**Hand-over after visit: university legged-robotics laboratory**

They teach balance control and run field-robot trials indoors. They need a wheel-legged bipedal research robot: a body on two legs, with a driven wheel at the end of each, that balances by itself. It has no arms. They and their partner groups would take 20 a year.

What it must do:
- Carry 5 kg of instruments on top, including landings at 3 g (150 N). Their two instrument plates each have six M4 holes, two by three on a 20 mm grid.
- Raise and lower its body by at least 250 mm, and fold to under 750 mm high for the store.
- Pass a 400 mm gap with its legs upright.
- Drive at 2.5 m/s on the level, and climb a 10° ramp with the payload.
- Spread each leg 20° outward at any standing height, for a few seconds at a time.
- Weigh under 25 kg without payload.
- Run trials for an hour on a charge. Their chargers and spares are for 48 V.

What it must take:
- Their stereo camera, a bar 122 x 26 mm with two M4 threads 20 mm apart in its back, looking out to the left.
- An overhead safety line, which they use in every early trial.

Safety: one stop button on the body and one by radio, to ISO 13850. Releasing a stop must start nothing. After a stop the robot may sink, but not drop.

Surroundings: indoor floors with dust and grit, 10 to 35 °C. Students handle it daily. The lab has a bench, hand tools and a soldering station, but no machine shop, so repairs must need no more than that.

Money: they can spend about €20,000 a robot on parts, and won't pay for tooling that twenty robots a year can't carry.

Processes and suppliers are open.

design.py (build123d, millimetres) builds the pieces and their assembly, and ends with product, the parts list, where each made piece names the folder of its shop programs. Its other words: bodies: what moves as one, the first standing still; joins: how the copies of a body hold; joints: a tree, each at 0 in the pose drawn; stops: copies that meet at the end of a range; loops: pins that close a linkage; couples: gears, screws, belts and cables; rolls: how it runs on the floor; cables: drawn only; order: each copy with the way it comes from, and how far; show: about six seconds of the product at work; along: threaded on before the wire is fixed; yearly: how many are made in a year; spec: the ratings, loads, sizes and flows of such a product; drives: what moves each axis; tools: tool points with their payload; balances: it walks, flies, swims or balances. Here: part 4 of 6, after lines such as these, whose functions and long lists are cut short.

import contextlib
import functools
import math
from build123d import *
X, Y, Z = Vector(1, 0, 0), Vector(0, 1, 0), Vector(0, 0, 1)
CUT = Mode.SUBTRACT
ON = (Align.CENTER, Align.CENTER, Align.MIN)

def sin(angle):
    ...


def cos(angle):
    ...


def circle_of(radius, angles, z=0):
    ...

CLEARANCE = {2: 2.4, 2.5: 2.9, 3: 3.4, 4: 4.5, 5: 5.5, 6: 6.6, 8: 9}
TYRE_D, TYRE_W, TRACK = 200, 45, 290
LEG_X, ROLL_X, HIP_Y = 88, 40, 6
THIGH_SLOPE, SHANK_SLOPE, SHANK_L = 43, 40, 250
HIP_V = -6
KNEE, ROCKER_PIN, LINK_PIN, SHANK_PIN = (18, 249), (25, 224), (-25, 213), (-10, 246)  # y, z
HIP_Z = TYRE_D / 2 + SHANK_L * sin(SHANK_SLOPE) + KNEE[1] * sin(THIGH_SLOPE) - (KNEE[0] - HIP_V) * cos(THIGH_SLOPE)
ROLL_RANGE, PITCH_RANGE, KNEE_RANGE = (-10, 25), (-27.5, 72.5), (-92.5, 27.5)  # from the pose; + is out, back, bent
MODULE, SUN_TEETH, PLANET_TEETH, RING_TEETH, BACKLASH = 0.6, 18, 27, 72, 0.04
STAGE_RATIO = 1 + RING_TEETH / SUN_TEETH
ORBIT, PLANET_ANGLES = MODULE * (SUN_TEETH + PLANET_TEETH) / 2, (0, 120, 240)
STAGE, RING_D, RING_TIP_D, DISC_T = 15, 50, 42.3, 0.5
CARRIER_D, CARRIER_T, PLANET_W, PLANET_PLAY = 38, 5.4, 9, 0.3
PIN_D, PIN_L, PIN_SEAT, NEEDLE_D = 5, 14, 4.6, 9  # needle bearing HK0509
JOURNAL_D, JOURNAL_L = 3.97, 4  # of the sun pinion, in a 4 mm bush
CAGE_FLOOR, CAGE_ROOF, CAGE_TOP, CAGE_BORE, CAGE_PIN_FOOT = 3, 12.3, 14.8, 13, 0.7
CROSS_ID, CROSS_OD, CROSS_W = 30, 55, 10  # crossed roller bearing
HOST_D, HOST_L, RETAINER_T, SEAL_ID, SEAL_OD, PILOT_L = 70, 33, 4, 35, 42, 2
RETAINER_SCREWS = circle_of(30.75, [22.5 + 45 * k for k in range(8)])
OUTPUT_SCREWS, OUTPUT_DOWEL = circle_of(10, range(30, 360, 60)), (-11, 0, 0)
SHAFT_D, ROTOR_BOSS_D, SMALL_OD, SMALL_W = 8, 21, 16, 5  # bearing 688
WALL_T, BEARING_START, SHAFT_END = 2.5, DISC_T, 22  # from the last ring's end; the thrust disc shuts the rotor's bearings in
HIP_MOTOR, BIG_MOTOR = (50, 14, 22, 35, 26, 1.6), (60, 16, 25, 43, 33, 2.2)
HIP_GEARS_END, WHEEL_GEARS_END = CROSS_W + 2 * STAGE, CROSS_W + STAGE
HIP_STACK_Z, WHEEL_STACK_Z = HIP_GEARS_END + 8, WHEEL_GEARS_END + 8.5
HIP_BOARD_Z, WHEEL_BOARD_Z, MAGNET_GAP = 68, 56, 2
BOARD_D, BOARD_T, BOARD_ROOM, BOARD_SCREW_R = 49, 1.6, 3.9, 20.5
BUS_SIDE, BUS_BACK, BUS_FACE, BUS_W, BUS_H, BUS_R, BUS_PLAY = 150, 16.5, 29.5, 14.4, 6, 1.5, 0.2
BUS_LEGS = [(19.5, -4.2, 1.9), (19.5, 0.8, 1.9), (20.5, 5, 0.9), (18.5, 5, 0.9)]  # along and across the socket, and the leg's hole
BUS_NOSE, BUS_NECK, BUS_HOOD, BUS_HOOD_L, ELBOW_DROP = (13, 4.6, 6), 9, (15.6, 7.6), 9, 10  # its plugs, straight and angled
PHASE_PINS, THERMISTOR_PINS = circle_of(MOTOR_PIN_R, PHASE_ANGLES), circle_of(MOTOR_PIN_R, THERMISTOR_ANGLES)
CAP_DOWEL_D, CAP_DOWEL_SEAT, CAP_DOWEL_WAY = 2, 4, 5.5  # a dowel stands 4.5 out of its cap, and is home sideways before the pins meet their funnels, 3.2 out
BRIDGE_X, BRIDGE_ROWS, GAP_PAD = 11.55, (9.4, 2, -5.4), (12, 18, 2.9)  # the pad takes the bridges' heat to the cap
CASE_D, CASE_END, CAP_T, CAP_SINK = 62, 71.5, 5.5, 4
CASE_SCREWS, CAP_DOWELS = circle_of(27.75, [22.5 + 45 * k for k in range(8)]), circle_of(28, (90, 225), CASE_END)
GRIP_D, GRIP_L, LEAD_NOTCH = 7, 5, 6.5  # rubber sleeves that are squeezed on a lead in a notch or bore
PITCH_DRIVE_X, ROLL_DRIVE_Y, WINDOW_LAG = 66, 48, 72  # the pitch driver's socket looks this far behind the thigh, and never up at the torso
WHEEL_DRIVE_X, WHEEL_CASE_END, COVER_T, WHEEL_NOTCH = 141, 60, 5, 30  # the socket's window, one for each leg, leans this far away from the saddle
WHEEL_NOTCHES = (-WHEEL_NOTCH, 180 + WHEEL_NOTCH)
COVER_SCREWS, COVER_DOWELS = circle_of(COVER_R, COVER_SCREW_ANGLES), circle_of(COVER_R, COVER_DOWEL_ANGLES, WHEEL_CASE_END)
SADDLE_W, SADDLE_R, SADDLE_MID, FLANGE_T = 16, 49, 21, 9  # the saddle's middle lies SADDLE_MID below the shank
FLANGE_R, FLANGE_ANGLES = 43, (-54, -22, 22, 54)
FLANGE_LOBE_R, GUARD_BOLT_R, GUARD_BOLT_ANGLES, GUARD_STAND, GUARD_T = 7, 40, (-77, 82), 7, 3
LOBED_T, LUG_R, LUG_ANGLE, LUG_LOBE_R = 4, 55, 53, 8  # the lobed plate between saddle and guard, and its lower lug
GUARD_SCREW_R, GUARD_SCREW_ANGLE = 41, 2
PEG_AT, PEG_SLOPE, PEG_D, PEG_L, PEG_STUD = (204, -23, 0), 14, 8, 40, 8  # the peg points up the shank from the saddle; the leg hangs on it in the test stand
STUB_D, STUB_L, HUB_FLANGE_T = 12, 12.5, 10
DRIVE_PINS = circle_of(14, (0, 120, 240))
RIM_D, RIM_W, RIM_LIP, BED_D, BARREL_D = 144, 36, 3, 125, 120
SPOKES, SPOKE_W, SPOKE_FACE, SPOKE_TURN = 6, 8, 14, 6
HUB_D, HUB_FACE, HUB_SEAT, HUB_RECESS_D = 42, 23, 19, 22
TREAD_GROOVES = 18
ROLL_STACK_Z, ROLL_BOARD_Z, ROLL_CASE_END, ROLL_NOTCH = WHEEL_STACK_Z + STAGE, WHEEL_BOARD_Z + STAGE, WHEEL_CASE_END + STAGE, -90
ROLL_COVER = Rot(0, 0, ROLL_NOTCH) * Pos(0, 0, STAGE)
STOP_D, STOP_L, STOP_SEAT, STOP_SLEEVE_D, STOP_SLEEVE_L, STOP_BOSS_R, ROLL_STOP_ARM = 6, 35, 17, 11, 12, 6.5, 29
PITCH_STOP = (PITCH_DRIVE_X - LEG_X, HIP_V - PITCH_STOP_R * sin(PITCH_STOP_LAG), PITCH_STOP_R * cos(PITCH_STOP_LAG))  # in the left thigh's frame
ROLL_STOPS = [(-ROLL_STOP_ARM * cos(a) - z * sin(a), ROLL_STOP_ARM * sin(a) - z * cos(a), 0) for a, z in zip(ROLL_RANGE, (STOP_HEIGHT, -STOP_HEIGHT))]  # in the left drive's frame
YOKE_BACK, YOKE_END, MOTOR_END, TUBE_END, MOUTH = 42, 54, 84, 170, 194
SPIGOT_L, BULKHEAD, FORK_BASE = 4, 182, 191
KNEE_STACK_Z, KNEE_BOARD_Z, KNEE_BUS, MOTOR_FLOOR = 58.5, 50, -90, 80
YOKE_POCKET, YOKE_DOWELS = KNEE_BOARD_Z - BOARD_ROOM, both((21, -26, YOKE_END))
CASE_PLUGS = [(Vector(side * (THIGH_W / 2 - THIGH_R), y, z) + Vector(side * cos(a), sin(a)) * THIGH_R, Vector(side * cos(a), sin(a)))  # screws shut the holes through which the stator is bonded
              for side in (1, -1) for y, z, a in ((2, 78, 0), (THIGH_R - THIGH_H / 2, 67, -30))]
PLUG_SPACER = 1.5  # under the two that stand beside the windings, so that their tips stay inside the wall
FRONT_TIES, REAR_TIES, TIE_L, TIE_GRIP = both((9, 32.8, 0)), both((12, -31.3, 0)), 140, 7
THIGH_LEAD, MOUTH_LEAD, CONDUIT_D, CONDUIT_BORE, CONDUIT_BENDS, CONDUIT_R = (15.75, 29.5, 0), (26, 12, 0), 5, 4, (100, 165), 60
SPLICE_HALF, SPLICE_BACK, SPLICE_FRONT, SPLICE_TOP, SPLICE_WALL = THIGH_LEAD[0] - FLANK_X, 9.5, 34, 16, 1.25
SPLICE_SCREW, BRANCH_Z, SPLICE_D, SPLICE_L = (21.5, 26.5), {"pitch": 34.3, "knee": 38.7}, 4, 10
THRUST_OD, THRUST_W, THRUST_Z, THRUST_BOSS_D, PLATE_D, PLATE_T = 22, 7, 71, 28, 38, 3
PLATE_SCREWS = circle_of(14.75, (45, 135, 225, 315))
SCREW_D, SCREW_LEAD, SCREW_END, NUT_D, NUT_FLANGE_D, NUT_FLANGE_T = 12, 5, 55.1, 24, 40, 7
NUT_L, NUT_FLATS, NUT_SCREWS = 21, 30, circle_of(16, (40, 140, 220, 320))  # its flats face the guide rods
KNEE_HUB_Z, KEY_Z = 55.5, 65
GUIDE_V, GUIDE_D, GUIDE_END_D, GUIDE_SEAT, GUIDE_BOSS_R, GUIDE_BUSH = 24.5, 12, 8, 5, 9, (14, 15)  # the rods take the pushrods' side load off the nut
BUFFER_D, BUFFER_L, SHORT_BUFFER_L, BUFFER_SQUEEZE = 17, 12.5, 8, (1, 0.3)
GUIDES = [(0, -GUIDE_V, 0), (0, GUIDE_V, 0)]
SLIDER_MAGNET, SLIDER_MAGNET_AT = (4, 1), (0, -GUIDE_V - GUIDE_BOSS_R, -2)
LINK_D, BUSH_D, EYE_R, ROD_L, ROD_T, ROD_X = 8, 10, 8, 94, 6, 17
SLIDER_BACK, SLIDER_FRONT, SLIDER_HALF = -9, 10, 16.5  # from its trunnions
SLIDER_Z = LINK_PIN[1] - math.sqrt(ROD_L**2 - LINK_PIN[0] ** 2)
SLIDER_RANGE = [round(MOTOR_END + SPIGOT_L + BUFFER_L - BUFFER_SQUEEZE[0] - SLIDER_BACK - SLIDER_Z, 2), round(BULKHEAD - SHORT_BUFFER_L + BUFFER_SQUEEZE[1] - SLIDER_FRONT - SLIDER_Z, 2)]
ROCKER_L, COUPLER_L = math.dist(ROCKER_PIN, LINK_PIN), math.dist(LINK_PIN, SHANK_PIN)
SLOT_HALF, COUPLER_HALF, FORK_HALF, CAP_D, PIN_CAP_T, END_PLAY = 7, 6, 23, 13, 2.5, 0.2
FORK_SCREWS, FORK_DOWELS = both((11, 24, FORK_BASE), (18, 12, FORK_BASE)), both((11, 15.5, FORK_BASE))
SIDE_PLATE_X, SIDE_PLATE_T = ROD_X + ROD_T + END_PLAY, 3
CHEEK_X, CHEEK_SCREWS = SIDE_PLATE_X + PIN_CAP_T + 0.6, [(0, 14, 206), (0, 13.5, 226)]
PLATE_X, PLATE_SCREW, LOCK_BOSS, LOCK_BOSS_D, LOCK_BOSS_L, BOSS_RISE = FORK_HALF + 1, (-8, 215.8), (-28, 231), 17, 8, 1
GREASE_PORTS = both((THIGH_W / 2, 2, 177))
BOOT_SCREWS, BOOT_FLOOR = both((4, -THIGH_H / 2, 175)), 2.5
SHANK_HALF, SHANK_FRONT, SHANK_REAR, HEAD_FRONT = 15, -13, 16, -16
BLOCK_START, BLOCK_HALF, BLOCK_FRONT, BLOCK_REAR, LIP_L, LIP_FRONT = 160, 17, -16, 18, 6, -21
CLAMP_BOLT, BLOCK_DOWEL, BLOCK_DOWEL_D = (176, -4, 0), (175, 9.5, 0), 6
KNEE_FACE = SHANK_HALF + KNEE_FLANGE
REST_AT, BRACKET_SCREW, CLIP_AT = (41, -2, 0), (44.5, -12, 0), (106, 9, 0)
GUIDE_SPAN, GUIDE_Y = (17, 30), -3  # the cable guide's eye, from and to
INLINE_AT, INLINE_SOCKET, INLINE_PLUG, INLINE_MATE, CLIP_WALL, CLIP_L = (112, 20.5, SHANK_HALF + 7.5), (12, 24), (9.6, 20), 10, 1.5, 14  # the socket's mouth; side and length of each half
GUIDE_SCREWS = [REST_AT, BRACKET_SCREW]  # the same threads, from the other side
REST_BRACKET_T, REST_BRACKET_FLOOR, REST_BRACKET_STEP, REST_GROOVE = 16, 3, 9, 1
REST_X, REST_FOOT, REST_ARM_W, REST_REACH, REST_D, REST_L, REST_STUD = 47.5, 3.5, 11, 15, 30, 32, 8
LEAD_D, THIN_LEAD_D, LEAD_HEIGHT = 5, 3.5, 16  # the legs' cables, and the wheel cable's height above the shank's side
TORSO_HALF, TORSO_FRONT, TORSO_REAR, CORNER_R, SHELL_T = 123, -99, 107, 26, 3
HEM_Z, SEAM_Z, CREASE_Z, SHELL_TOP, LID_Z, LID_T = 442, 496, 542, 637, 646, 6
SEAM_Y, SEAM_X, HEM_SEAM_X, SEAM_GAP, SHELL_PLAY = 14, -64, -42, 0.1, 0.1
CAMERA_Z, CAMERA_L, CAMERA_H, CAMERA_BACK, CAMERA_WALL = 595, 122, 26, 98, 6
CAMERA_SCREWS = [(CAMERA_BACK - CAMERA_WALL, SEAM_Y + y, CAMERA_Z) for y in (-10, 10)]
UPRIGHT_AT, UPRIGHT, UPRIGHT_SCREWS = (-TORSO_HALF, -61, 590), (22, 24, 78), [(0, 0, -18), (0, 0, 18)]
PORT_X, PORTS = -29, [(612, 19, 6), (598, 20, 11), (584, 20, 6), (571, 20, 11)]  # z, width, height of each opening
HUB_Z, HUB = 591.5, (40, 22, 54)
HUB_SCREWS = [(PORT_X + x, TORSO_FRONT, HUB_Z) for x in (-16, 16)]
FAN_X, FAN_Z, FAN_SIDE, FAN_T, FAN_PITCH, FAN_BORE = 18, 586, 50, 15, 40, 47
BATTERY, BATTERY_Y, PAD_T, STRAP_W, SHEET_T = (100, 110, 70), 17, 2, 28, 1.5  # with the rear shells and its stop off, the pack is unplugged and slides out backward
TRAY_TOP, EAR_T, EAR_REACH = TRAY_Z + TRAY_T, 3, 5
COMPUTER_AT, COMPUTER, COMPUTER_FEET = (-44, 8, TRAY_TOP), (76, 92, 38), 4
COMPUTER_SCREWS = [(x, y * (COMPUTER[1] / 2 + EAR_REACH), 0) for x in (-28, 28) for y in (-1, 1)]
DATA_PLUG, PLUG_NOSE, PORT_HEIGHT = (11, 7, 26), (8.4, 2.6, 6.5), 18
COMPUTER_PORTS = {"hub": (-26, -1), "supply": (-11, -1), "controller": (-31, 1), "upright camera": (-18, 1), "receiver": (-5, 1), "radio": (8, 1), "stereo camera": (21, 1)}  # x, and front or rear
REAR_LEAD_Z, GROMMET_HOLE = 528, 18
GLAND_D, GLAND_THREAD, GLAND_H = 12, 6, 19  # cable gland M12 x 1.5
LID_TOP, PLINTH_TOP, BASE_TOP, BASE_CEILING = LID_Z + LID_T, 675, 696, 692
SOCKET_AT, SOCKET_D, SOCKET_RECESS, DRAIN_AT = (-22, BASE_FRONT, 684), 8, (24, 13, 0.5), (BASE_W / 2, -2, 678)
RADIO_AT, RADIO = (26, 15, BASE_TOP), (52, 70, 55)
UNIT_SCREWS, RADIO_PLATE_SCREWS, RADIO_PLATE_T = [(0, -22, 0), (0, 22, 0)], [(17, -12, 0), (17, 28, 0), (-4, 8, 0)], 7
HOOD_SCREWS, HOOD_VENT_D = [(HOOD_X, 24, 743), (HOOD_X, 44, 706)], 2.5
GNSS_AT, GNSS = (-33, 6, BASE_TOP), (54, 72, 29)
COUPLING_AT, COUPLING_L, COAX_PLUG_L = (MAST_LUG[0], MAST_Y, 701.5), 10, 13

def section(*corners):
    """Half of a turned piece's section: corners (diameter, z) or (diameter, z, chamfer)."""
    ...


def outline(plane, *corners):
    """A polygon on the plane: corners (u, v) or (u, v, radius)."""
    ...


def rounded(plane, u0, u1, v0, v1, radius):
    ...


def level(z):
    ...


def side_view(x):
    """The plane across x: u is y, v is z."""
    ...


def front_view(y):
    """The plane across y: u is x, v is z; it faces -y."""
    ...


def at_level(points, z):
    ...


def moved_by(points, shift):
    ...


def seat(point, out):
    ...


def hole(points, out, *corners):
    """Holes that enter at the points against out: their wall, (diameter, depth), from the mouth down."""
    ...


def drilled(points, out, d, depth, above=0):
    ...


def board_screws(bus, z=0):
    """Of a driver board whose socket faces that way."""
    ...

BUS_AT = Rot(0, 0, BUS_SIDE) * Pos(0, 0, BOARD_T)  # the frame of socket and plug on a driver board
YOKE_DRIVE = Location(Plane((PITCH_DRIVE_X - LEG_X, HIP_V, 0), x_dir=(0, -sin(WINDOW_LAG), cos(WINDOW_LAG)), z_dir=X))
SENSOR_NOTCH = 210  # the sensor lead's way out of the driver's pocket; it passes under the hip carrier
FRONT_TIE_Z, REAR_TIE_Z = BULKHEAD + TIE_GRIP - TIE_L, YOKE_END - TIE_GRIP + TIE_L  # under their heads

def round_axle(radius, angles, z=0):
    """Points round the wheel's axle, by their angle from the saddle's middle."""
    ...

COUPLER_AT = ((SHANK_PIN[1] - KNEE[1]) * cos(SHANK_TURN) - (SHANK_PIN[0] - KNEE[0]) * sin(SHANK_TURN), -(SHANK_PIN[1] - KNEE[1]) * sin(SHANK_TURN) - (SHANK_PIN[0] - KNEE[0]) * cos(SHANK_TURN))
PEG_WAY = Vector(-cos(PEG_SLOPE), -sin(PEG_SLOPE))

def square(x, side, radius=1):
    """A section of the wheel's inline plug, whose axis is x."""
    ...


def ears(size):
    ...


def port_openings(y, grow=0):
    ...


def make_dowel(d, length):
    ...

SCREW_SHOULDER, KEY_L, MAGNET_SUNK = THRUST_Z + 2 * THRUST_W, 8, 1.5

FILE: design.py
def make_tyre():
    crown, half, shoulder = TYRE_D / 2, TYRE_W / 2, 84

    def tread(across):  # radius and z of a point on the tread, by its angle from the crown
        return shoulder + (crown - shoulder) * cos(across), half * sin(across)

    with BuildPart() as tyre:
        with BuildSketch(Plane.XZ):
            with BuildLine():
                bead = RIM_W / 2 - RIM_LIP
                Polyline((RIM_D / 2, RIM_W / 2 - 0.6), (RIM_D / 2, bead), (BED_D / 2, bead), (BED_D / 2, -bead), (RIM_D / 2, -bead), (RIM_D / 2, 0.6 - RIM_W / 2))
                for side in (1, -1):
                    TangentArc((shoulder, side * half), (RIM_D / 2, side * (RIM_W / 2 - 0.6)), tangent=(-1, 0))
                Spline(*[tread(a) for a in range(-90, 91, 15)], tangents=((1, 0), (-1, 0)))
            make_face()
            with Locations((crown, 0)):
                Rectangle(2.4, 1.4, mode=CUT)  # the centre groove
        revolve(axis=Axis.Z)
        for side in (1, -1):
            way = Edge.make_spline([Vector(circle_of(r, [turn], side * z)[0]) for (r, z), turn in ((tread(a), turn) for a, turn in ((4, -11), (14, -5), (30, -1), (55, 1.5)))])
            groove = Solid.sweep(Face(Wire.make_circle(0.8, Plane(way @ 0, z_dir=way % 0))), Wire([way]))
            with PolarLocations(0, TREAD_GROOVES, start_angle=side * 90 / TREAD_GROOVES):
                add(groove, mode=CUT)
    return tyre.part


def make_knee_rest():
    with BuildPart() as rest:
        revolve(section((0, -REST_STUD), (6, -REST_STUD, 0.5), (6, 0), (REST_D, 0, 1), (REST_D, REST_L), (0, REST_L)), Axis.Z)
        fillet(rest.edges().sort_by(Axis.Z)[-1], 5)
    return rest.part


def make_gland():  # body, seal and dome nut as one, tightened on its cable
    with BuildPart() as gland:
        revolve(section((0, -GLAND_THREAD), (GLAND_D, -GLAND_THREAD, 0.5), (GLAND_D, 0), (11.6, 0), (11.6, 8), (13.6, 8), (13.6, GLAND_H, 2), (0, GLAND_H)), Axis.Z)
        for z, height in ((0, 4.6), (7, 7)):
            with BuildSketch(level(z)):
                RegularPolygon(7, 6, major_radius=False)
            extrude(amount=height)
        hole([(0, 0, GLAND_H)], Z, (LEAD_D, 0), (LEAD_D, 8), (7, 8), (7, GLAND_H + GLAND_THREAD))
    return gland.part


def bus_section(x, width, height, radius=BUS_R):
    return rounded(side_view(x), -width / 2, width / 2, (BUS_H - height) / 2, (BUS_H + height) / 2, radius)


def bus_nose(grow=0):
    """Round on one side and square on the other, so that it fits one way."""
    width, height, length = BUS_NOSE
    half, low, high = width / 2 + grow, (BUS_H - height) / 2 - grow, (BUS_H + height) / 2 + grow
    return outline(side_view(BUS_FACE - length), (-half, low, 2), (half, low, 0.8), (half, high, 0.8), (-half, high, 2))


def make_drive_socket():  # z = 0 is the board's top
    with BuildPart() as socket:
        extrude(bus_section(BUS_BACK, BUS_W, BUS_H), BUS_FACE - BUS_BACK)
        extrude(bus_nose(), BUS_NOSE[2], mode=CUT)
        for x, y, d in BUS_LEGS:
            with Locations((x, y, -BOARD_T - 1)):
                add(make_dowel(d - 0.2, BOARD_T + 2))
    return socket.part


def bus_plug(neck):
    """In its socket's frame. The grip of its sprung contacts is drawn as a tight nose."""
    with BuildPart() as plug_body:
        extrude(bus_nose(0.02), BUS_NOSE[2])
        extrude(bus_section(BUS_FACE, BUS_W, BUS_H), neck)
        extrude(bus_section(BUS_FACE + neck, *BUS_HOOD, 2.5), BUS_HOOD_L)
    return plug_body.part


def make_drive_plug():
    return bus_plug(BUS_NECK)


ELBOW_X = CASE_D / 2 + 0.5  # where the angle plug's hood begins


def make_angle_plug():  # its lead leaves along the motor case
    with BuildPart() as elbow:
        add(bus_plug(ELBOW_X - BUS_FACE))
        extrude(rounded(level(BUS_H / 2), ELBOW_X, ELBOW_X + BUS_HOOD_L, -BUS_HOOD[0] / 2 + 2.5, BUS_HOOD[0] / 2 - 2.5, 2.5), -BUS_H / 2 - ELBOW_DROP)
    return elbow.part


def make_grommet():  # z = 0 is the wall's outer face; it is slit, and drawn closed on its lead
    with BuildPart() as grommet:
        revolve(section((LEAD_D, -SHELL_T - 1.5), (GROMMET_HOLE + 2, -SHELL_T - 1.5, 0.8), (GROMMET_HOLE + 2, -SHELL_T), (GROMMET_HOLE, -SHELL_T), (GROMMET_HOLE, 0), (GROMMET_HOLE + 4, 0),
                        (GROMMET_HOLE + 4, 2, 1), (LEAD_D, 2)), Axis.Z)
    return grommet.part


CONDUIT_SHIFT = Vector(MOUTH_LEAD) - Vector(THIGH_LEAD)


def make_conduit():  # as it lies in the thigh: z is the thigh's, and it bends toward x
    shift, (first, second) = CONDUIT_SHIFT.length, CONDUIT_BENDS
    with BuildPart() as conduit:
        with BuildLine(Plane.XZ):
            FilletPolyline((0, YOKE_BACK), (0, first), (shift, second), (shift, FORK_BASE), radius=CONDUIT_R)
        with BuildSketch(level(YOKE_BACK)):
            Circle(CONDUIT_D / 2)
            Circle(CONDUIT_BORE / 2, mode=CUT)
        sweep()
    return conduit.part


def make_data_plug():  # z = 0 is the face that it plugs into
    with BuildPart() as body:
        for (width, height, length), way in ((DATA_PLUG, 1), (PLUG_NOSE, -1)):
            extrude(rounded(Plane.XY, -width / 2, width / 2, -height / 2, height / 2, 1), way * length)
    return body.part


def make_inline_socket():  # x = 0 is its mouth
    side, length = INLINE_SOCKET
    with BuildPart() as socket:
        extrude(square(0, side), length)
        extrude(square(0, INLINE_PLUG[0] + 0.1, 0.5), INLINE_MATE, mode=CUT)
        extrude(outline(Plane.XZ, (1, side / 2), (4, side / 2 + 1.3), (4, side / 2)), 1.7, both=True)  # the latch's ramp
    return socket.part


def make_inline_plug():  # in its socket's frame
    (side, length), top = INLINE_PLUG, INLINE_SOCKET[0] / 2
    with BuildPart() as plug_body:
        extrude(square(INLINE_MATE, side, 0.5), -length)
        extrude(outline(Plane.XZ, (-4, side / 2), (-2.5, side / 2), (-2.5, top + 1.5), (4.1, top + 1.5), (4.1, top + 0.6), (5, top + 0.6), (7, top + 2.5), (-9, top + 2.5), (-9, top + 1.5), (-4, top + 1.5)), 1.7, both=True)  # its latch
    return plug_body.part


def make_battery():
    with BuildPart() as battery:
        Box(*BATTERY, align=ON)
        fillet(battery.edges().filter_by(Axis.Y), 4)
    return battery.part


def make_eared_unit(size):
    """A small electronic unit with a screw ear at each end."""
    length, width, height = size
    with BuildPart() as unit:
        extrude(rounded(Plane.XY, -length / 2, length / 2, -width / 2, width / 2, 2), height)
        with BuildSketch():
            SlotCenterToCenter(length + 2 * EAR_REACH, 8)
        extrude(amount=EAR_T)
        drilled(ears(size), -Z, CLEARANCE[3], EAR_T)
    return unit.part


def computer_port(name):
    x, way = COMPUTER_PORTS[name]
    return Location(Plane((x, way * COMPUTER[1] / 2, PORT_HEIGHT), x_dir=X, z_dir=Y * way))


def make_computer():
    width, depth, height = COMPUTER
    with BuildPart() as computer:
        extrude(rounded(level(COMPUTER_FEET), -width / 2, width / 2, -depth / 2, depth / 2, 3), height)
        with Locations(*[(x, 0, COMPUTER_FEET + height - 12) for x in range(-30, 31, 10)]):
            Box(6, depth, 12, align=ON, mode=CUT)  # between its cooling fins
        for x, y, _ in COMPUTER_SCREWS:
            extrude(rounded(Plane.XY, x - 5, x + 5, *sorted((y * 0.88, y * 1.08)), 1), EAR_T)
            extrude(rounded(level(EAR_T), x - 5, x + 5, *sorted((y * 0.88, math.copysign(depth / 2, y))), 0), COMPUTER_FEET)
        drilled(COMPUTER_SCREWS, -Z, CLEARANCE[3], EAR_T)
        with Locations(*map(computer_port, COMPUTER_PORTS)):
            add(make_data_plug(), mode=CUT)
    return computer.part


def make_port_hub():  # in the robot's frame
    width, depth, height = HUB
    face = TORSO_FRONT + SHELL_T
    with BuildPart() as hub:
        extrude(rounded(front_view(face), PORT_X - width / 2, PORT_X + width / 2, HUB_Z - height / 2 - 2, HUB_Z + height / 2 - 2, 2), -depth)
        extrude(port_openings(face, -0.4), SHELL_T)
        extrude(port_openings(TORSO_FRONT, -1), -2, mode=CUT)
        drilled([(x, face, z) for x, _, z in HUB_SCREWS], -Y, 3, 7)
    return hub.part


def make_fan_frame():
    with BuildPart() as frame:
        extrude(rounded(Plane.XY, -FAN_SIDE / 2, FAN_SIDE / 2, -FAN_SIDE / 2, FAN_SIDE / 2, 4), FAN_T)
        Cylinder(FAN_BORE / 2, FAN_T, align=ON, mode=CUT)
        Cylinder(12.5, 2.2, align=ON)
        Cylinder(4, FAN_T - 3, align=ON)
        with PolarLocations(18, 3):
            Box(12, 2.5, 2.2, align=ON)
        drilled(circle_of(FAN_PITCH / math.sqrt(2), range(45, 360, 90)), -Z, 4.3, FAN_T)
    return frame.part


def make_fan_rotor():
    with BuildPart() as rotor:
        revolve(section((8.1, 2.4), (25, 2.4), (25, FAN_T - 0.5, 1), (0, FAN_T - 0.5), (0, FAN_T - 2.9), (8.1, FAN_T - 2.9)), Axis.Z)
        with Locations(*[Rot(0, 0, 360 * k / 7) * Pos(17, 0, FAN_T / 2 + 1) * Rot(40, 0, 0) for k in range(7)]):
            Box(11, 12, 0.8)
    return rotor.part


def make_button_body():
    with BuildPart() as body:
        revolve(section((0, -30), (19, -30), (19, -16), (22, -16), (22, 0), (25, 0), (25, 2.2, 1.2), (17.3, 2.2), (17.3, -5), (0, -5)), Axis.Z)
        with Locations(*[(x, 0, -37) for x in (-5.5, 5.5)]):
            Box(0.6, 2.8, 7, align=ON)
    return body.part


def make_button():
    with BuildPart() as button:
        revolve(section((0, -2), (17.1, -2), (17.1, 2.5, 0.4), (0, 2.5)), Axis.Z)
    return button.part


def make_stop_body():
    with BuildPart() as body:
        revolve(section((0, -47), (20, -47), (20, -13), (22, -13), (22, 0), (29.5, 0), (29.5, 11, 1), (16.2, 11), (16.2, 2), (0, 2)), Axis.Z)
    return body.part


def make_stop_head():
    with BuildPart() as head:
        revolve(section((0, 7), (16, 7), (16, 20), (30, 20), (30, 39, 4), (0, 39)), Axis.Z)
    return head.part


def make_stereo_camera():  # z = 0 is its back, x its length
    depth = TORSO_HALF + 2 - CAMERA_BACK
    with BuildPart() as camera:
        with BuildSketch():
            SlotOverall(CAMERA_L, CAMERA_H)
        extrude(amount=depth)
        fillet(camera.edges().group_by(Axis.Z)[-1], 2)
        hole([(x, 0, depth) for x in (-47, -16, 16, 47)], Z, (11, 0), (9, 0.6))  # its lenses
        drilled([(y - SEAM_Y, 0, 0) for _, y, _ in CAMERA_SCREWS], -Z, 4, 7.5)
    return camera.part


def make_upright_camera():
    deep = UPRIGHT[0]
    with BuildPart() as camera:
        with Locations((-deep / 2, 0, 0)):
            Box(*UPRIGHT)
        fillet([edge for edge in camera.edges() if edge.center().X < -1], 5)
        hole([(-deep, 0, z) for z in (-25, 0, 25)], -X, (10, 0), (8, 0.6))
        drilled(UPRIGHT_SCREWS, X, 3, 7)
    return camera.part


def radio_side(point):
    return (RADIO[0] / 2, point[1] - RADIO_AT[1], point[2] - BASE_TOP)


def make_radio():
    width, depth, height = RADIO
    with BuildPart() as radio:
        extrude(rounded(Plane.XY, -width / 2, width / 2, -depth / 2, depth / 2, 4), height)
        drilled(UNIT_SCREWS, -Z, 4, 8)
        drilled(at_level(RADIO_PLATE_SCREWS, height), Z, 3, 7)
        drilled([radio_side(p) for p in HOOD_SCREWS], X, 3, 6)
    return radio.part


def make_satellite_receiver():
    width, depth, height = GNSS
    with BuildPart() as receiver:
        extrude(rounded(Plane.XY, -width / 2, width / 2, -depth / 2, depth / 2, 3), height)
        fillet(receiver.edges().group_by(Axis.Z)[-1], 2)
        extrude(rounded(level(height), -5, 24, -28, 8, 2), 15)  # its patch antenna
        drilled(UNIT_SCREWS, -Z, 4, 8)
    return receiver.part


def make_antenna():
    """Folded: a knuckle, a flattened rubber sleeve that sags and swells, and a round tip. z = 0 is its foot, y is up."""
    rows = [(0, 1, 10, 12), (10, 1.5, 11.5, 13), (22, 1, 10.5, 12.5), (32, 1, 10, 14), (44, -1.5, 10, 14), (56, -1, 9.5, 11.5), (64, 0, 9, 9.2)]  # z, middle, half width and height
    with BuildPart() as antenna:
        for z, y, wide, high in rows:
            with BuildSketch(level(z)):
                with Locations((0, y)):
                    Ellipse(wide, high)
        loft()
        revolve(section((0, 60), (17, 60), (17, 83, 2.5), (0, 83)), Axis.Z)
        with Locations(Pos(0, -1, 13) * Rot(0, 90, 0)):  # the knuckle's pin
            add(revolve(section((0, -14), (19, -14, 3), (19, 14, 3), (0, 14)), Axis.Z, mode=Mode.PRIVATE))
        with Locations((0, 15, 19)):  # its socket, with two round studs side by side on top
            Box(9, 7, 15)
        with Locations(*[seat((x, 15, 14), Y) for x in (-2.4, 2.4)]):
            Cylinder(2.8, 11, align=ON)
        drilled([(0, 0, 0)], -Z, 4, 9)
    return antenna.part


def make_coax_coupling():  # x is the way of its side port
    with BuildPart() as coupling:
        add(on_stud((9, 0), (9, COUPLING_L, 0.5), (6, COUPLING_L), (6, COUPLING_L + 5), (0, COUPLING_L + 5)))
        with Locations(seat((0, 0, COUPLING_L / 2), X)):
            Cylinder(2.5, 9, align=ON)
    return coupling.part


def make_coax_plug():  # z = 0 is its mouth
    with BuildPart() as boot:
        revolve(section((5.98, 0), (10.5, 0, 0.8), (10.5, 4.5, 0.5), (8, 4.5), (8, 7), (10, 7, 0.5), (9, COAX_PLUG_L, 1.5), (0, COAX_PLUG_L), (0, 5), (5.98, 5)), Axis.Z)
    return boot.part


def on_stud(*corners):
    """A turned fitting on an M6 stud."""
    with BuildPart() as fitting:
        revolve(section((0, -LID_T), (6, -LID_T, 0.5), (6, 0), *corners), Axis.Z)
    return fitting.part


def make_stub_antenna():
    return on_stud((9, 0), (9, 3), (7.5, 8), (3, 14), (0, 14.5))


def make_beacon():
    return on_stud((22, 0), (22, 8), (20, 11.5), (15, 13.5), (0, 14))


def make_breather():
    return on_stud((14, 0), (14, 9, 0.8), (0, 9))

def make_eye_bolt():
    with BuildPart() as eye:
        add(on_stud((13, 0), (13, 3, 1), (0, 3)))
        with Locations(Pos(0, 0, 10) * Rot(0, 90, 0)):
            Torus(7, 2.2)
    return eye.part


def make_socket():
    with BuildPart() as socket:
        revolve(section((0, -12), (SOCKET_D, -12), (SOCKET_D, 0), (11, 0), (11, 5, 1), (5.6, 5), (5.6, 1), (0, 1)), Axis.Z)
    return socket.part


# ================================================================ where each copy stands, what holds it, and the order of assembly
PLACES, BODIES, BENCHES = {}, {"torso": []}, [[]]
JOINS, JOINTS, STOPS, LOOPS, COUPLES, DRIVES, FRAMES = [], [], [], [], [], [], {}
SOCKETS = {}  # by drive
HERE, SPOKE_WAY = Location(), (0, cos(SPOKE_TURN), sin(SPOKE_TURN))


def xyz(vector):
    return [round(v, 5) + 0 for v in Vector(vector)]


def at(frame, point):
    return (frame * Pos(point)).position


def axis_of(frame):
    return Plane(frame).z_dir


def copy_of(piece, body, place):
    PLACES.setdefault(piece, []).append(place)
    BODIES.setdefault(body, []).append(f"{piece}-{len(PLACES[piece])}")
    return BODIES[body][-1]


def step(names, way=None, travel=50, **words):
    BENCHES[-1].append({"put": list(names), **({"from": xyz(way), "travel": travel} if way else {}), **words})
    return names


def put(piece, body, places, way=None, travel=50, press=None, glue=None, solder=None, **words):
    """Copies of a piece, brought in one step from the given way; gives the last one's name. Bought dowels, bushes and seals are sold over size for their press fits."""
    names = step([copy_of(piece, body, place) for place in (places if isinstance(places, list) else [places])], way, travel, **words)
    JOINS.extend([name, other, join] for name in names for other, join in ((press, "press"), (glue, "glue"), (solder, "solder")) if other)
    return names[-1]


def screws(piece, body, points, out, frame=HERE, reach=8):
    way = at(frame, out) - frame.position
    return put(piece, body, [frame * seat(p, out) for p in points], way, float(piece.split("x")[-1]) + reach)


def bearing(name, outer, inner, place, way, travel=50, press=None):
    names = step([copy_of(f"{name} outer ring", outer, place), copy_of(f"{name} inner ring", inner, place)], way, travel)
    if press:
        JOINS.append([names[0], press, "press"])
    return names


@contextlib.contextmanager
def built_aside(name, way, travel=60, **words):
    BENCHES.append([])
    yield
    steps = BENCHES.pop()
    BENCHES[-1].append({"group": name, "steps": steps})
    step([f"@{name}"], way, travel, **words)


def joint(name, on, moves, point, axis, kind="hinge", **words):
    JOINTS.append({"name": name, "type": kind, "on": on, "moves": moves, "at": xyz(point), "axis": xyz(axis), **words})


def board_at(name, place, z):
    """Notes where a drive's board lies; its socket faces the place's x."""
    FRAMES[f"{name} board"] = place * Pos(0, 0, z) * Rot(0, 0, -BUS_SIDE)


def stator(name, motor, body, below, housing):
    """Bonded with its pins in a gauge that stands in for the board, on the housing's dowel holes."""
    place = FRAMES[f"{name} board"] * Pos(0, 0, -below)
    stack, _ = step([copy_of(f"{motor} stator", body, place), copy_of(f"{motor} windings", body, place)], axis_of(place))
    JOINS.append([stack, housing, "glue"])
    return stack


def driver_board(name, body, cap):
    """Screwed to its posts from the encoder's side, its bridges against a pad."""
    place = FRAMES[f"{name} board"]
    up = axis_of(place)
    put("Gap pad", body, place * Pos(BRIDGE_X, BRIDGE_ROWS[1], BOARD_T + BOARD_ROOM - GAP_PAD[2]), -up, 20, glue=cap)
    with built_aside(f"{name} driver", -up, 20):
        board = put("Driver board", body, place)
        for piece, pins in (("Phase receptacle", PHASE_PINS), ("Thermistor receptacle", THERMISTOR_PINS)):
            put(piece, body, [place * Pos(p) for p in pins], -up, 10, solder=board)
        SOCKETS[name] = put("Drive socket", body, place * BUS_AT, up, 10, solder=board)
    screws("Pan screw M2x5", body, board_screws(BUS_SIDE), -Z, place)


def closed(name, piece, body, place, dowels):
    """A drive's cap with its dowels and its driver."""
    with built_aside(f"{name} cap", axis_of(place), 20):
        cap = put(piece, body, place)
        put("Dowel 2x8", body, [place * Pos(p) * Pos(0, 0, CAP_DOWEL_SEAT - 0.5 - 8) for p in dowels], -axis_of(place), 15, press=cap)
        driver_board(name, body, cap)


def plug_in(name, body, piece="Drive plug"):
    place = FRAMES[f"{name} board"] * BUS_AT
    put(piece, body, place, Plane(place).x_dir, 20, press=SOCKETS[name])


def stop_pins(body, host, places):
    """Driven home with retaining compound, since blows would work them loose. places: the mouths of their seats, z outward."""
    return [put("Stop pin", body, place * Pos(0, 0, -STOP_SEAT), axis_of(place), 20, press=host, glue=host) for place in places]


def stop_sleeves(body, pins, places):
    return [put("Stop sleeve", body, place * Pos(0, 0, STOP_L - STOP_SEAT - STOP_SLEEVE_L), axis_of(place), 20, glue=pin) for pin, place in zip(pins, places)]


def planets(name, carrier, body, place, caged=False):
    """Three planets on a carrier whose underside lies at the place; gives their names and joints. Into a cage they go from the side, before their pins."""
    back, found = axis_of(place), []
    seats = [place * Rot(0, 0, a) * Pos(ORBIT, 0, 0) for a in PLANET_ANGLES]
    foot, low = (CAGE_PIN_FOOT, (CAGE_FLOOR + CAGE_ROOF - PLANET_W) / 2) if caged else (CARRIER_T - PIN_SEAT, CARRIER_T + PLANET_PLAY)

    def pins():
        put("Planet pin", body, [s * Pos(0, 0, foot) for s in seats], back, 20, press=carrier)

    if not caged:
        pins()
    for k, s in enumerate(seats, 1):
        own = f"{name} planet {k}"
        with built_aside(own, Plane(s).x_dir if caged else back, 20):
            planet = put("Planet", own, s * Pos(0, 0, low))
            put("Needle bearing", own, s * Pos(0, 0, low), back, 15, press=planet)
        joint(own, body, own, at(s, Z * low), back)
        found.append((planet, own))
    if caged:
        pins()
    return found


def mesh(drive, ratio, ring, wheels, sun, sun_joint):
    """A stage whose carrier turns ratio times as fast as the joint that drives it."""
    for planet, own in wheels:
        COUPLES.append({"follows": own, "drive": drive, "ratio": -ratio * RING_TEETH / PLANET_TEETH, "between": [planet, ring]})
    COUPLES.append({"follows": sun_joint, "drive": wheels[0][1], "ratio": -STAGE_RATIO * PLANET_TEETH / RING_TEETH, "between": [sun, wheels[0][0]]})


def output_stage(name, case, output, case_at, out_at):
    """Output carrier with its planets, crossed roller bearing, retainer and seal."""
    back = axis_of(case_at)
    with built_aside(f"{name} output", -back):
        carrier = put("Output carrier", output, out_at)
        if "wheel" not in name:
            put("Pinion bush", output, out_at * Pos(0, 0, CROSS_W + CAGE_FLOOR - JOURNAL_L), back, 25, press=carrier)
        wheels = planets(f"{name} output", carrier, output, out_at * Pos(0, 0, CROSS_W), caged=True)
        put("Dowel 3x8", output, out_at * Pos(OUTPUT_DOWEL) * Pos(0, 0, PILOT_L - 3), -back, 15, press=carrier)
        bearing("Output bearing", case, output, out_at, -back, 20)
    with built_aside(f"{name} retainer", -back, 20):
        retainer = put("Bearing retainer", case, case_at)
        put("Lip seal", case, case_at * Pos(0, 0, -RETAINER_T), -back, 15, press=retainer)
        if "wheel" not in name:
            put("Encoder ring", case, case_at * Pos(0, 0, -RETAINER_T - 1), -back, 15, glue=retainer)
    screws("Countersunk screw M3x10", case, at_level(RETAINER_SCREWS, -RETAINER_T), -Z, case_at)
    return wheels


def motor(name, size, housing, case, place, gears_end, stack_z, board_z):
    """Bearings, sun shaft, stator and rotor; gives the sun shaft's, stator's and rotor's names."""
    back, rotor_body, start = axis_of(place), f"{name} rotor", place * Pos(0, 0, gears_end)
    for k in (1, 0):
        bearing("Small bearing", case, rotor_body, start * Pos(0, 0, BEARING_START + k * SMALL_W), -back, press=housing)
    stack = stator(name, f"{size} motor", case, board_z - stack_z, housing)
    sun = put("Wheel sun shaft" if "wheel" in name else "Sun shaft", rotor_body, start, -back, 70)
    with built_aside(rotor_body, back):
        hub = put("Hip rotor hub" if size == "Small" else "Wheel rotor hub", rotor_body, start)
        rotor = put(f"{size} motor rotor", rotor_body, place * Pos(0, 0, stack_z), -back, 30, glue=hub)
        put("Rotor magnet", rotor_body, place * Pos(0, 0, board_z - MAGNET_GAP - 3), back, 10, glue=hub)
    JOINS.append([hub, sun, "press"])
    joint(rotor_body, case, rotor_body, start.position, back)
    return sun, stack, rotor


def first_stage(name, case, out_at, way):
    """Of a hip drive; gives its sun pinion and planets."""
    middle, place = f"{name} first stage", out_at * Pos(0, 0, CROSS_W + STAGE)
    with built_aside(middle, way):
        carrier = put("Planet carrier", middle, place)
        pinion = put("Sun pinion", middle, place, -axis_of(place), 20, press=carrier)
        fast = planets(middle, carrier, middle, place)
    joint(middle, case, middle, place.position, axis_of(place))
    return pinion, fast


def hip_gearing(name, sense, ring, slow, pinion, fast, sun):
    """sense: how the output turns about the drive's z for one degree of the joint."""
    mesh(name, sense, ring, slow, pinion, f"{name} first stage")
    mesh(f"{name} first stage", 1, ring, fast, sun, f"{name} rotor")


def pitch_drive(name, ring, case, output, case_at, out_at, sense):
    """Two stages in the yoke's ring gear, and the motor in its case."""
    back = axis_of(case_at)
    board_at(name, case_at, HIP_BOARD_Z)
    slow = output_stage(name, case, output, case_at, out_at)
    pinion, fast = first_stage(name, case, out_at, back)
    put("Thrust disc", case, out_at * Pos(0, 0, HIP_GEARS_END), back, 10)
    with built_aside(f"{name} motor", back):
        housing = put("Hip motor case", case, case_at)
        sun, stack, rotor = motor(name, "Small", housing, case, out_at, HIP_GEARS_END, HIP_STACK_Z, HIP_BOARD_Z)
    closed(name, "Hip cap", case, case_at, CAP_DOWELS)
    screws("Socket screw M2.5x45", case, at_level(CASE_SCREWS, CASE_END + CAP_T - CAP_SINK), Z, case_at)
    hip_gearing(name, sense, ring, slow, pinion, fast, sun)
    DRIVES.append({"joint": name, "by": [stack, rotor], "rated": 10, "peak": 28, "speed": 460, "brake": False})


def covered(name, piece, body, place):
    closed(name, piece, body, place, COVER_DOWELS)
    screws("Socket screw M2.5x10", body, at_level(COVER_SCREWS, WHEEL_CASE_END + COVER_T), Z, place)


def roll_drive(name, side, output, place, out_at):
    """Gives the housing's name, and the sleeves of its two stops."""
    back, stops = axis_of(place), [place * seat((side * x, y, z), -Z) for x, y, z in ROLL_STOPS]
    board_at(name, place * ROLL_COVER, WHEEL_BOARD_Z)
    housing = put("Roll housing", "torso", place)
    pins = stop_pins("torso", housing, stops)
    sun, stack, rotor = motor(name, "Large", housing, "torso", out_at, HIP_GEARS_END, ROLL_STACK_Z, ROLL_BOARD_Z)
    put("Thrust disc", "torso", out_at * Pos(0, 0, HIP_GEARS_END), -back, 60)
    ring = put("Hip ring gear", "torso", out_at * Pos(0, 0, CROSS_W), -back, 60, press=housing)
    pinion, fast = first_stage(name, "torso", out_at, -back)
    slow = output_stage(name, "torso", output, place, out_at)
    covered(name, "Roll cover", "torso", place * ROLL_COVER)
    hip_gearing(name, -side, ring, slow, pinion, fast, sun)
    # The motor would give 48 N m through the gears; the controller stops at 36, for their teeth and the stops
    DRIVES.append({"joint": name, "by": [stack, rotor], "rated": 17, "peak": 36, "speed": 290, "brake": False})
    return housing, stop_sleeves("torso", pins, stops)


def wheel_drive(name, shank, place):
    back, (lower, upper) = axis_of(place), sorted(WHEEL_NOTCHES, key=lambda angle: at(place, circle_of(1, [angle])[0]).Z)  # the socket takes the upper notch
    out_at, cover_at = Location(Plane(place.position, x_dir=SPOKE_WAY, z_dir=back)), place * Rot(0, 0, upper)
    board_at(name, cover_at, WHEEL_BOARD_Z)
    housing = put("Wheel housing", shank, place)
    sun, stack, rotor = motor(name, "Large", housing, shank, out_at, WHEEL_GEARS_END, WHEEL_STACK_Z, WHEEL_BOARD_Z)
    put("Thrust disc", shank, place * Pos(0, 0, WHEEL_GEARS_END), -back, 40)
    ring = put("Ring gear", shank, out_at * Pos(0, 0, CROSS_W), -back, press=housing)
    wheels = output_stage(name, shank, name, place, out_at)
    put("Notch plug", shank, place * Rot(0, 0, lower) * Pos(0, 0, WHEEL_BOARD_Z + BOARD_T), back, 10, glue=housing)
    covered(name, "Wheel cover", shank, cover_at)
    with built_aside(f"{name} flange", -back, 20):
        flange = put("Wheel flange", name, out_at)
        put("Dowel 4x12", name, [out_at * Pos(p) for p in at_level(DRIVE_PINS, -HUB_FLANGE_T - 6)], -back, 20, press=flange)
    screws("Socket screw M4x16", name, at_level(OUTPUT_SCREWS, 4.7 - HUB_FLANGE_T), -Z, out_at)
    mesh(name, back.X, ring, wheels, sun, f"{name} rotor")
    DRIVES.append({"joint": name, "by": [stack, rotor], "rated": 3, "peak": 8, "speed": 1740, "brake": False})


def link_at(thigh, start, end, x=0):
    """The place of a link from one pin of the knee to another."""
    return thigh * Location(Plane((x, *start), x_dir=(0, end[0] - start[0], end[1] - start[1]), z_dir=X))


def bushed(piece, body, place, eyes, length):
    bar = put(piece, body, place)
    put(f"Link bush {length}", body, [place * Pos(x, 0, -length / 2) for x in eyes], axis_of(place), 25, press=bar)


def pin_caps(body, thigh, point, half, sides=(1, -1)):
    for side in sides:
        put("Pin cap", body, thigh * seat((side * half, *point), X * side), X * side, 10)
        screws("Countersunk screw M3x8", body, [(side * (half + PIN_CAP_T), *point)], X * side, thigh)


def knee_slider(hand, thigh):
    """Ball screw, slider and pushrods; gives the screw's name."""
    body, spindle, slider, down = f"{hand} thigh", f"{hand} knee screw", f"{hand} slider", axis_of(thigh)
    slide = thigh * Pos(0, 0, SLIDER_Z)
    ball_screw, nut = step([copy_of("Ball screw", spindle, thigh), copy_of("Ball nut", slider, slide * Pos(0, 0, SLIDER_BACK))])
    with built_aside(slider, down, 100):
        block = put("Slider", slider, slide)
        put("Guide bush", slider, [slide * Pos(p) for p in at_level(GUIDES, -GUIDE_BUSH[1] / 2)], -down, 30, press=block)
        put("Slider magnet", slider, slide * seat(SLIDER_MAGNET_AT, Y), -Plane(thigh).y_dir, 10, glue=block)
    screws("Socket screw M4x10", slider, at_level(NUT_SCREWS, SLIDER_BACK - NUT_FLANGE_T + 4.2), -Z, slide)
    for side, rod in ((1, f"{hand} pushrod 1"), (-1, f"{hand} pushrod 2")):
        with built_aside(rod, X * side, 15):
            bushed("Pushrod", rod, link_at(thigh, (0, SLIDER_Z), LINK_PIN, side * (ROD_X + ROD_T / 2)), (0, ROD_L), ROD_T)
        joint(rod, f"{hand} rocker", rod, at(thigh, (side * (ROD_X + ROD_T / 2), *LINK_PIN)), X)
        LOOPS.append({"between": [slider, rod], "at": xyz(at(slide, (side * (ROD_X + ROD_T / 2), 0, 0))), "axis": xyz(X)})
    pin_caps(slider, thigh, (0, SLIDER_Z), ROD_X + ROD_T + END_PLAY)
    JOINS.append([bearing("Small bearing", body, spindle, thigh * Pos(0, 0, BULKHEAD), down, 15)[1], ball_screw, "press"])  # its outer ring floats in the band
    joint(slider, body, slider, slide.position, down, "slide", range=SLIDER_RANGE)
    joint(spindle, body, spindle, at(thigh, (0, 0, THRUST_Z)), down)
    COUPLES.append({"follows": spindle, "drive": slider, "ratio": -360 / SCREW_LEAD, "between": [ball_screw, nut], "unit": True})
    return ball_screw


def knee_fork(hand, thigh):
    """Gives the names of band and fork."""
    body, down = f"{hand} thigh", axis_of(thigh)
    band = put("Thigh band", body, thigh)
    for point in GREASE_PORTS:
        out = X * math.copysign(1, point[0])
        put("Washer M4", body, thigh * seat(point, out), out, 10)
        screws("Button screw M4x4", body, [Vector(point) + out * 0.8], out, thigh)
    put("Dowel 3x8", body, [thigh * Pos(p) * Pos(0, 0, -3.5) for p in FORK_DOWELS], down, 15, press=band)
    fork = put("Knee fork", body, thigh, down, 15)
    screws("Socket screw M4x12", body, at_level(FORK_SCREWS, BULKHEAD + 4.2), -Z, thigh, reach=16)
    put("Short buffer", body, [thigh * Pos(p) for p in at_level(GUIDES, BULKHEAD - SHORT_BUFFER_L)], -down, 25, glue=band)
    return band, fork


def knee_actuator(hand, side, thigh):
    """The thigh from its motor to its fork; gives the fork's name."""
    body, spindle, down, front, top = f"{hand} thigh", f"{hand} knee screw", axis_of(thigh), Plane(thigh).y_dir, MOTOR_END + SPIGOT_L
    ball_screw = knee_slider(hand, thigh)
    with built_aside(f"{hand} fork", None, path=[xyz(down * z + front * y) for y, z in ((0, 7), (-10, 15), (-10, 70))]):  # threaded over the slanting pushrods
        band, fork = knee_fork(hand, thigh)
    put("Conduit", body, thigh * Location(Plane((side * THIGH_LEAD[0], THIGH_LEAD[1], 0), x_dir=(side * CONDUIT_SHIFT.X, CONDUIT_SHIFT.Y, 0))), -down, 140, glue=band)
    put("Guide rod", body, [thigh * Pos(p) for p in at_level(GUIDES, top)], -down, 120)
    with built_aside(f"{hand} tube", -down, 130):
        tube = put("Thigh tube", body, thigh)
        put("Slider sensor", body, thigh, glue=tube, path=[xyz(front * 10), xyz(front * 10 + down * 80)])
    with built_aside(f"{hand} knee motor", -down, 50):
        case = put("Knee motor case", body, thigh)
        stack = stator(f"{hand} knee", "Large motor", body, KNEE_STACK_Z + BIG_MOTOR[1] - KNEE_BOARD_Z - BOARD_T, case)
        for point, out in CASE_PLUGS:
            spacer = PLUG_SPACER if point.Z > KNEE_STACK_Z + BIG_MOTOR[1] else 0
            if spacer:
                put("Plug spacer", body, thigh * seat(point, out), out, 10)
            screws("Button screw M3x4", body, [point + out * spacer], out, thigh)
        for k in range(2):
            bearing("Screw bearing", body, spindle, thigh * Pos(0, 0, THRUST_Z + k * THRUST_W), down, 30)
        put("Thrust plate", body, thigh * Pos(0, 0, top - PLATE_T), down, 10)
        screws("Countersunk screw M3x8", body, at_level(PLATE_SCREWS, top), Z, thigh)
        put("Buffer", body, [thigh * Pos(p) for p in at_level(GUIDES, top)], down, 15, glue=case)
    put("Key", spindle, thigh * Pos(SHAFT_D / 2 - 1.2, 0, KEY_Z), path=[xyz(X * 3), xyz(X * 3 - down * 30)])
    with built_aside(f"{hand} knee rotor", -down, 40):
        hub = put("Knee rotor hub", spindle, thigh)
        rotor = put("Large motor rotor", spindle, thigh * Pos(0, 0, KNEE_STACK_Z), down, 30, glue=hub)
    put("Lock nut", spindle, thigh * Pos(0, 0, KNEE_HUB_Z), -down, 15)
    put("Rotor magnet", spindle, thigh * Pos(0, 0, SCREW_END + MAGNET_SUNK - 3), -down, 10, glue=ball_screw)
    # The screw's lever changes: rated and peak are 26 and 74 N m as posed, 20 and 57 in the deepest squat, 14 and 40 with the leg straight. The controller stops at 60
    DRIVES.append({"joint": f"{hand} knee", "by": [stack, rotor], "rated": 20, "peak": 60, "speed": 460, "brake": False})
    return fork


def lower_leg(hand, side, thigh, shank):
    """The shank with its knee bushes, coupler, wheel mount and wheel drive."""
    body, coupler, wheel, out = f"{hand} shank", f"{hand} coupler", f"{hand} wheel", X * side
    beam = put("Shank", body, shank)
    with built_aside(coupler, Plane(shank).y_dir, 40):
        bushed("Coupler", coupler, link_at(thigh, SHANK_PIN, LINK_PIN), (0, COUPLER_L), 12)
    put("Pivot pin", body, shank * Pos(*COUPLER_AT, 0), out, 40, press=beam)
    joint(coupler, body, coupler, at(shank, COUPLER_AT), X)
    LOOPS.append({"between": [f"{hand} rocker", coupler], "at": xyz(at(thigh, (0, *LINK_PIN))), "axis": xyz(X)})
    for way in (1, -1):
        put("Knee bush", body, shank * seat((0, 0, way * KNEE_FACE), -Z * way), X * way, 15, press=beam)
    axle, middle = at(shank, (SHANK_L, 0, 0)), at(shank, round_axle(1, [0])[0]) - at(shank, (SHANK_L, 0, 0))
    drive_at = Location(Plane((side * WHEEL_DRIVE_X, axle.Y, axle.Z), x_dir=middle.cross(-out), z_dir=-out))
    mount, inboard = put("Wheel mount", body, shank, Plane(shank).x_dir, 35), -Z * side
    put("Dowel 6x30", body, shank * Pos(BLOCK_DOWEL) * Pos(0, 0, -15), -out, 40, press=mount)
    for way in (1, -1):
        put("Washer M6", body, shank * seat(at_level([CLAMP_BOLT], way * BLOCK_HALF)[0], Z * way), X * way, 10)
    screws("Socket screw M6x45", body, at_level([CLAMP_BOLT], -side * (BLOCK_HALF + 1.6)), inboard, shank)
    put("Nut M6", body, shank * seat(at_level([CLAMP_BOLT], side * (BLOCK_HALF + 1.6))[0], -inboard), out, 15)
    put("Peg", body, shank * seat(PEG_AT, PEG_WAY), axis_of(shank * seat(PEG_AT, PEG_WAY)), 12)
    with built_aside(f"{wheel} drive", out, 40):
        wheel_drive(wheel, body, drive_at)
    saddle = SADDLE_W / 2
    lobed, face = saddle + LOBED_T, saddle + GUARD_STAND + GUARD_T
    screws("Socket screw M5x25", body, round_axle(FLANGE_R, FLANGE_ANGLES, -side * saddle), inboard, shank)
    put("Lobed plate", body, shank * Pos(0, 0, -lobed if side > 0 else saddle), -out, 15)
    screws("Button screw M4x12", body, round_axle(LUG_R, [LUG_ANGLE], -side * lobed), inboard, shank)
    put("Guard spacer", body, [shank * seat(p, inboard) for p in round_axle(GUARD_BOLT_R, GUARD_BOLT_ANGLES, -side * lobed)], -out, 15)
    put("Small spacer", body, shank * seat(round_axle(GUARD_SCREW_R, [GUARD_SCREW_ANGLE], -side * lobed)[0], inboard), -out, 15)
    put("Wheel guard", body, shank * Pos(0, 0, -face if side > 0 else face - GUARD_T), -out, 15)
    for piece, washer, thick, points in (("Button screw M5x20", "Washer M5", 1, round_axle(GUARD_BOLT_R, GUARD_BOLT_ANGLES)), ("Button screw M5x10", "Large washer M5", 1.2, [(SHANK_L, 0, 0)])):
        put(washer, body, [shank * seat(p, inboard) for p in at_level(points, -side * face)], -out, 10)
        screws(piece, body, at_level(points, -side * (face + thick)), inboard, shank)
    screws("Button screw M3x10", body, round_axle(GUARD_SCREW_R, [GUARD_SCREW_ANGLE], -side * face), inboard, shank)
    joint(wheel, body, wheel, drive_at.position, X)
    return drive_at


def knee_sides(hand, side, thigh):
    """Shuts the link pin in: with a cap and the cheek inboard, with the rocker's plate outboard."""
    rocker, out, face = f"{hand} rocker", X * side, PLATE_X + SIDE_PLATE_T
    pin_caps(rocker, thigh, LINK_PIN, SIDE_PLATE_X, [-side])
    put(f"{hand.title()} rocker plate", rocker, thigh, out, 15)
    screws("Countersunk screw M3x10", rocker, [(side * (face + BOSS_RISE), *LINK_PIN)], out, thigh)
    screws("Countersunk screw M3x16", rocker, [(side * face, *PLATE_SCREW)], out, thigh)
    screws("Countersunk screw M5x8", rocker, [(side * (face + BOSS_RISE), *LOCK_BOSS)], out, thigh)
    put(f"{hand.title()} knee cheek", f"{hand} thigh", thigh, -out, 15)
    screws("Countersunk screw M3x10", f"{hand} thigh", [(-side * (CHEEK_X + SIDE_PLATE_T), y, z) for _, y, z in CHEEK_SCREWS], -out, thigh)


def leg_fittings(hand, side, thigh, shank, drive_at):
    """What goes on once the knee is pinned: rest, cable holders, loom, sensor boot and wheel. All drives are shut by now."""
    body, wheel, out = f"{hand} shank", f"{hand} wheel", X * side
    inner = SHANK_HALF + REST_BRACKET_T
    put(f"{hand.title()} rest bracket", body, shank * Pos(0, 0, -side * SHANK_HALF), -out, 15)
    screws("Button screw M4x22", body, at_level([BRACKET_SCREW], -side * inner), -Z * side, shank)
    arm_at = Location(Plane(at(shank, (*REST_AT[:2], -side * (inner - REST_GROOVE))), x_dir=Y, z_dir=-out))
    put("Rest arm", body, arm_at, -out, 15)
    screws("Button screw M4x25", body, [(0, 0, REST_FOOT)], Z, arm_at)
    put("Knee rest", body, arm_at * seat((REST_REACH, 0, REST_X - inner + REST_GROOVE), X), Y, 15)
    with built_aside(f"{hand} guide", out, 15):
        guide = put(f"{hand.title()} cable guide", body, shank * Pos(0, 0, side * SHANK_HALF))
        put("Thin lead grip", body, shank * seat((GUIDE_SPAN[1], GUIDE_Y, side * (SHANK_HALF + LEAD_HEIGHT)), -X), Plane(shank).x_dir, 10, press=guide)
    screws("Button screw M4x8", body, at_level(GUIDE_SCREWS, side * (SHANK_HALF + 3)), Z * side, shank)
    inline_at = shank * Location(Plane((*INLINE_AT[:2], side * INLINE_AT[2]), x_dir=X, z_dir=Z * side))
    with built_aside(f"{hand} clip", out, 15):
        socket = put("Inline socket", body, inline_at, -Plane(shank).x_dir, 30, glue=put(f"{hand.title()} cable clip", body, shank * Pos(0, 0, side * SHANK_HALF)))
    screws("Button screw M4x8", body, at_level([CLIP_AT], side * (SHANK_HALF + 3)), Z * side, shank)
    JOINS.append([put("Inline plug", body, inline_at, -Plane(shank).x_dir, 15), socket, "snap"])
    plug_in(wheel, body)
    with built_aside(f"{hand} splices", Plane(thigh).y_dir, 30):
        box_at = thigh * Pos(side * THIGH_LEAD[0], 0, 0)
        splice_box = put("Splice box", f"{hand} thigh", box_at)
        for z in BRANCH_Z.values():  # plus and minus; the CAN pair's small splices lie beside them
            put("Splice", f"{hand} thigh", box_at * seat((0, SPLICE_FRONT - SPLICE_WALL, z), -Y), Plane(thigh).z_dir, 15, glue=splice_box)
    screws("Button screw M3x16", f"{hand} thigh", [(side * (THIGH_LEAD[0] + SPLICE_HALF), *SPLICE_SCREW)], out, thigh)
    plug_in(f"{hand} pitch", f"{hand} thigh", "Angle plug")
    plug_in(f"{hand} knee", f"{hand} thigh")
    put(f"{hand.title()} sensor boot", f"{hand} thigh", thigh, -Plane(thigh).y_dir, 15)
    screws("Button screw M3x6", f"{hand} thigh", moved_by(BOOT_SCREWS, (0, -BOOT_FLOOR, 0)), -Y, thigh)
    hub = Location(Plane((side * TRACK / 2, drive_at.position.Y, TYRE_D / 2), x_dir=SPOKE_WAY, z_dir=out))
    with built_aside(wheel, out, 40):
        rim = put("Rim", wheel, hub)
        tyre = put("Tyre", wheel, hub, out, 50, press=rim)  # sold under size, warmed and stretched over the rim's lip; drawn as fitted
    put("Hub washer", wheel, hub * Pos(0, 0, HUB_SEAT), out, 10)
    screws("Button screw M8x16", wheel, [(0, 0, HUB_SEAT + 2)], Z, hub)
    return tyre

def leg(hand, side, pitch_face):
    """Gives the names of its tyre and of its stop's sleeve."""
    body, down = f"{hand} thigh", Vector(0, -cos(THIGH_SLOPE), -sin(THIGH_SLOPE))
    thigh = Location(Plane((side * LEG_X, HIP_Y, HIP_Z), x_dir=X, z_dir=down)) * Pos(0, -HIP_V, 0)
    shank = Location(Plane(at(thigh, (0, *KNEE)), x_dir=(0, cos(SHANK_SLOPE), -sin(SHANK_SLOPE)), z_dir=X))
    FRAMES[body], FRAMES[f"{hand} shank"] = thigh, shank
    yoke = put(f"{hand.title()} thigh yoke", body, thigh)
    ring = put("Hip ring gear", body, pitch_face * Pos(0, 0, CROSS_W), -X * side, 60, press=yoke)
    stop = [thigh * seat((side * PITCH_STOP[0], *PITCH_STOP[1:]), -X * side)]
    stop_pin = stop_pins(body, yoke, stop)
    put("Dowel 3x8", body, [thigh * Pos(p) * Pos(0, 0, -3.5) for p in YOKE_DOWELS], down, 15, press=yoke)
    board_at(f"{hand} knee", thigh * Rot(0, 0, KNEE_BUS) * Rot(180, 0, 0), -KNEE_BOARD_Z - BOARD_T)
    driver_board(f"{hand} knee", body, yoke)
    put("Lead grip", body, thigh * Rot(0, 0, 90 - side * (90 - SENSOR_NOTCH)) * seat((BIG_MOTOR[0] / 2, 0, YOKE_END - LEAD_NOTCH / 2), X), down, 10)  # drawn at its free size: the motor case squeezes it
    with built_aside(f"{hand} knee actuator", down, 20):
        fork = knee_actuator(hand, side, thigh)
    screws(f"Tie screw M4x{TIE_L}", body, at_level(REAR_TIES, REAR_TIE_Z), Z, thigh)
    screws(f"Tie screw M4x{TIE_L}", body, at_level(FRONT_TIES, FRONT_TIE_Z), -Z, thigh)
    with built_aside(f"{hand} rocker", down, 60):
        bushed("Rocker", f"{hand} rocker", link_at(thigh, ROCKER_PIN, LINK_PIN), [0], 12)
    put("Pivot pin", body, thigh * seat((0, *ROCKER_PIN), X), X, 45, press=fork)
    joint(f"{hand} rocker", body, f"{hand} rocker", at(thigh, (0, *ROCKER_PIN)), X)
    case_at = Location(Plane((side * PITCH_DRIVE_X, HIP_Y, HIP_Z), x_dir=Plane(thigh * YOKE_DRIVE).x_dir, z_dir=X * side))
    pitch_drive(f"{hand} pitch", ring, body, f"{hand} hip", case_at, pitch_face, -side)
    (sleeve,) = stop_sleeves(body, stop_pin, stop)
    with built_aside(f"{hand} lower leg", down, 60):
        drive_at = lower_leg(hand, side, thigh, shank)
    put("Knee shaft", body, thigh * seat((0, *KNEE), X), X * side, 60)
    pin_caps(body, thigh, KNEE, FORK_HALF)
    put("Link pin", f"{hand} rocker", thigh * seat((0, *LINK_PIN), X), X * side, 60)
    knee_sides(hand, side, thigh)
    joint(f"{hand} knee", body, f"{hand} shank", shank.position, X, range=list(KNEE_RANGE))
    return leg_fittings(hand, side, thigh, shank, drive_at), sleeve
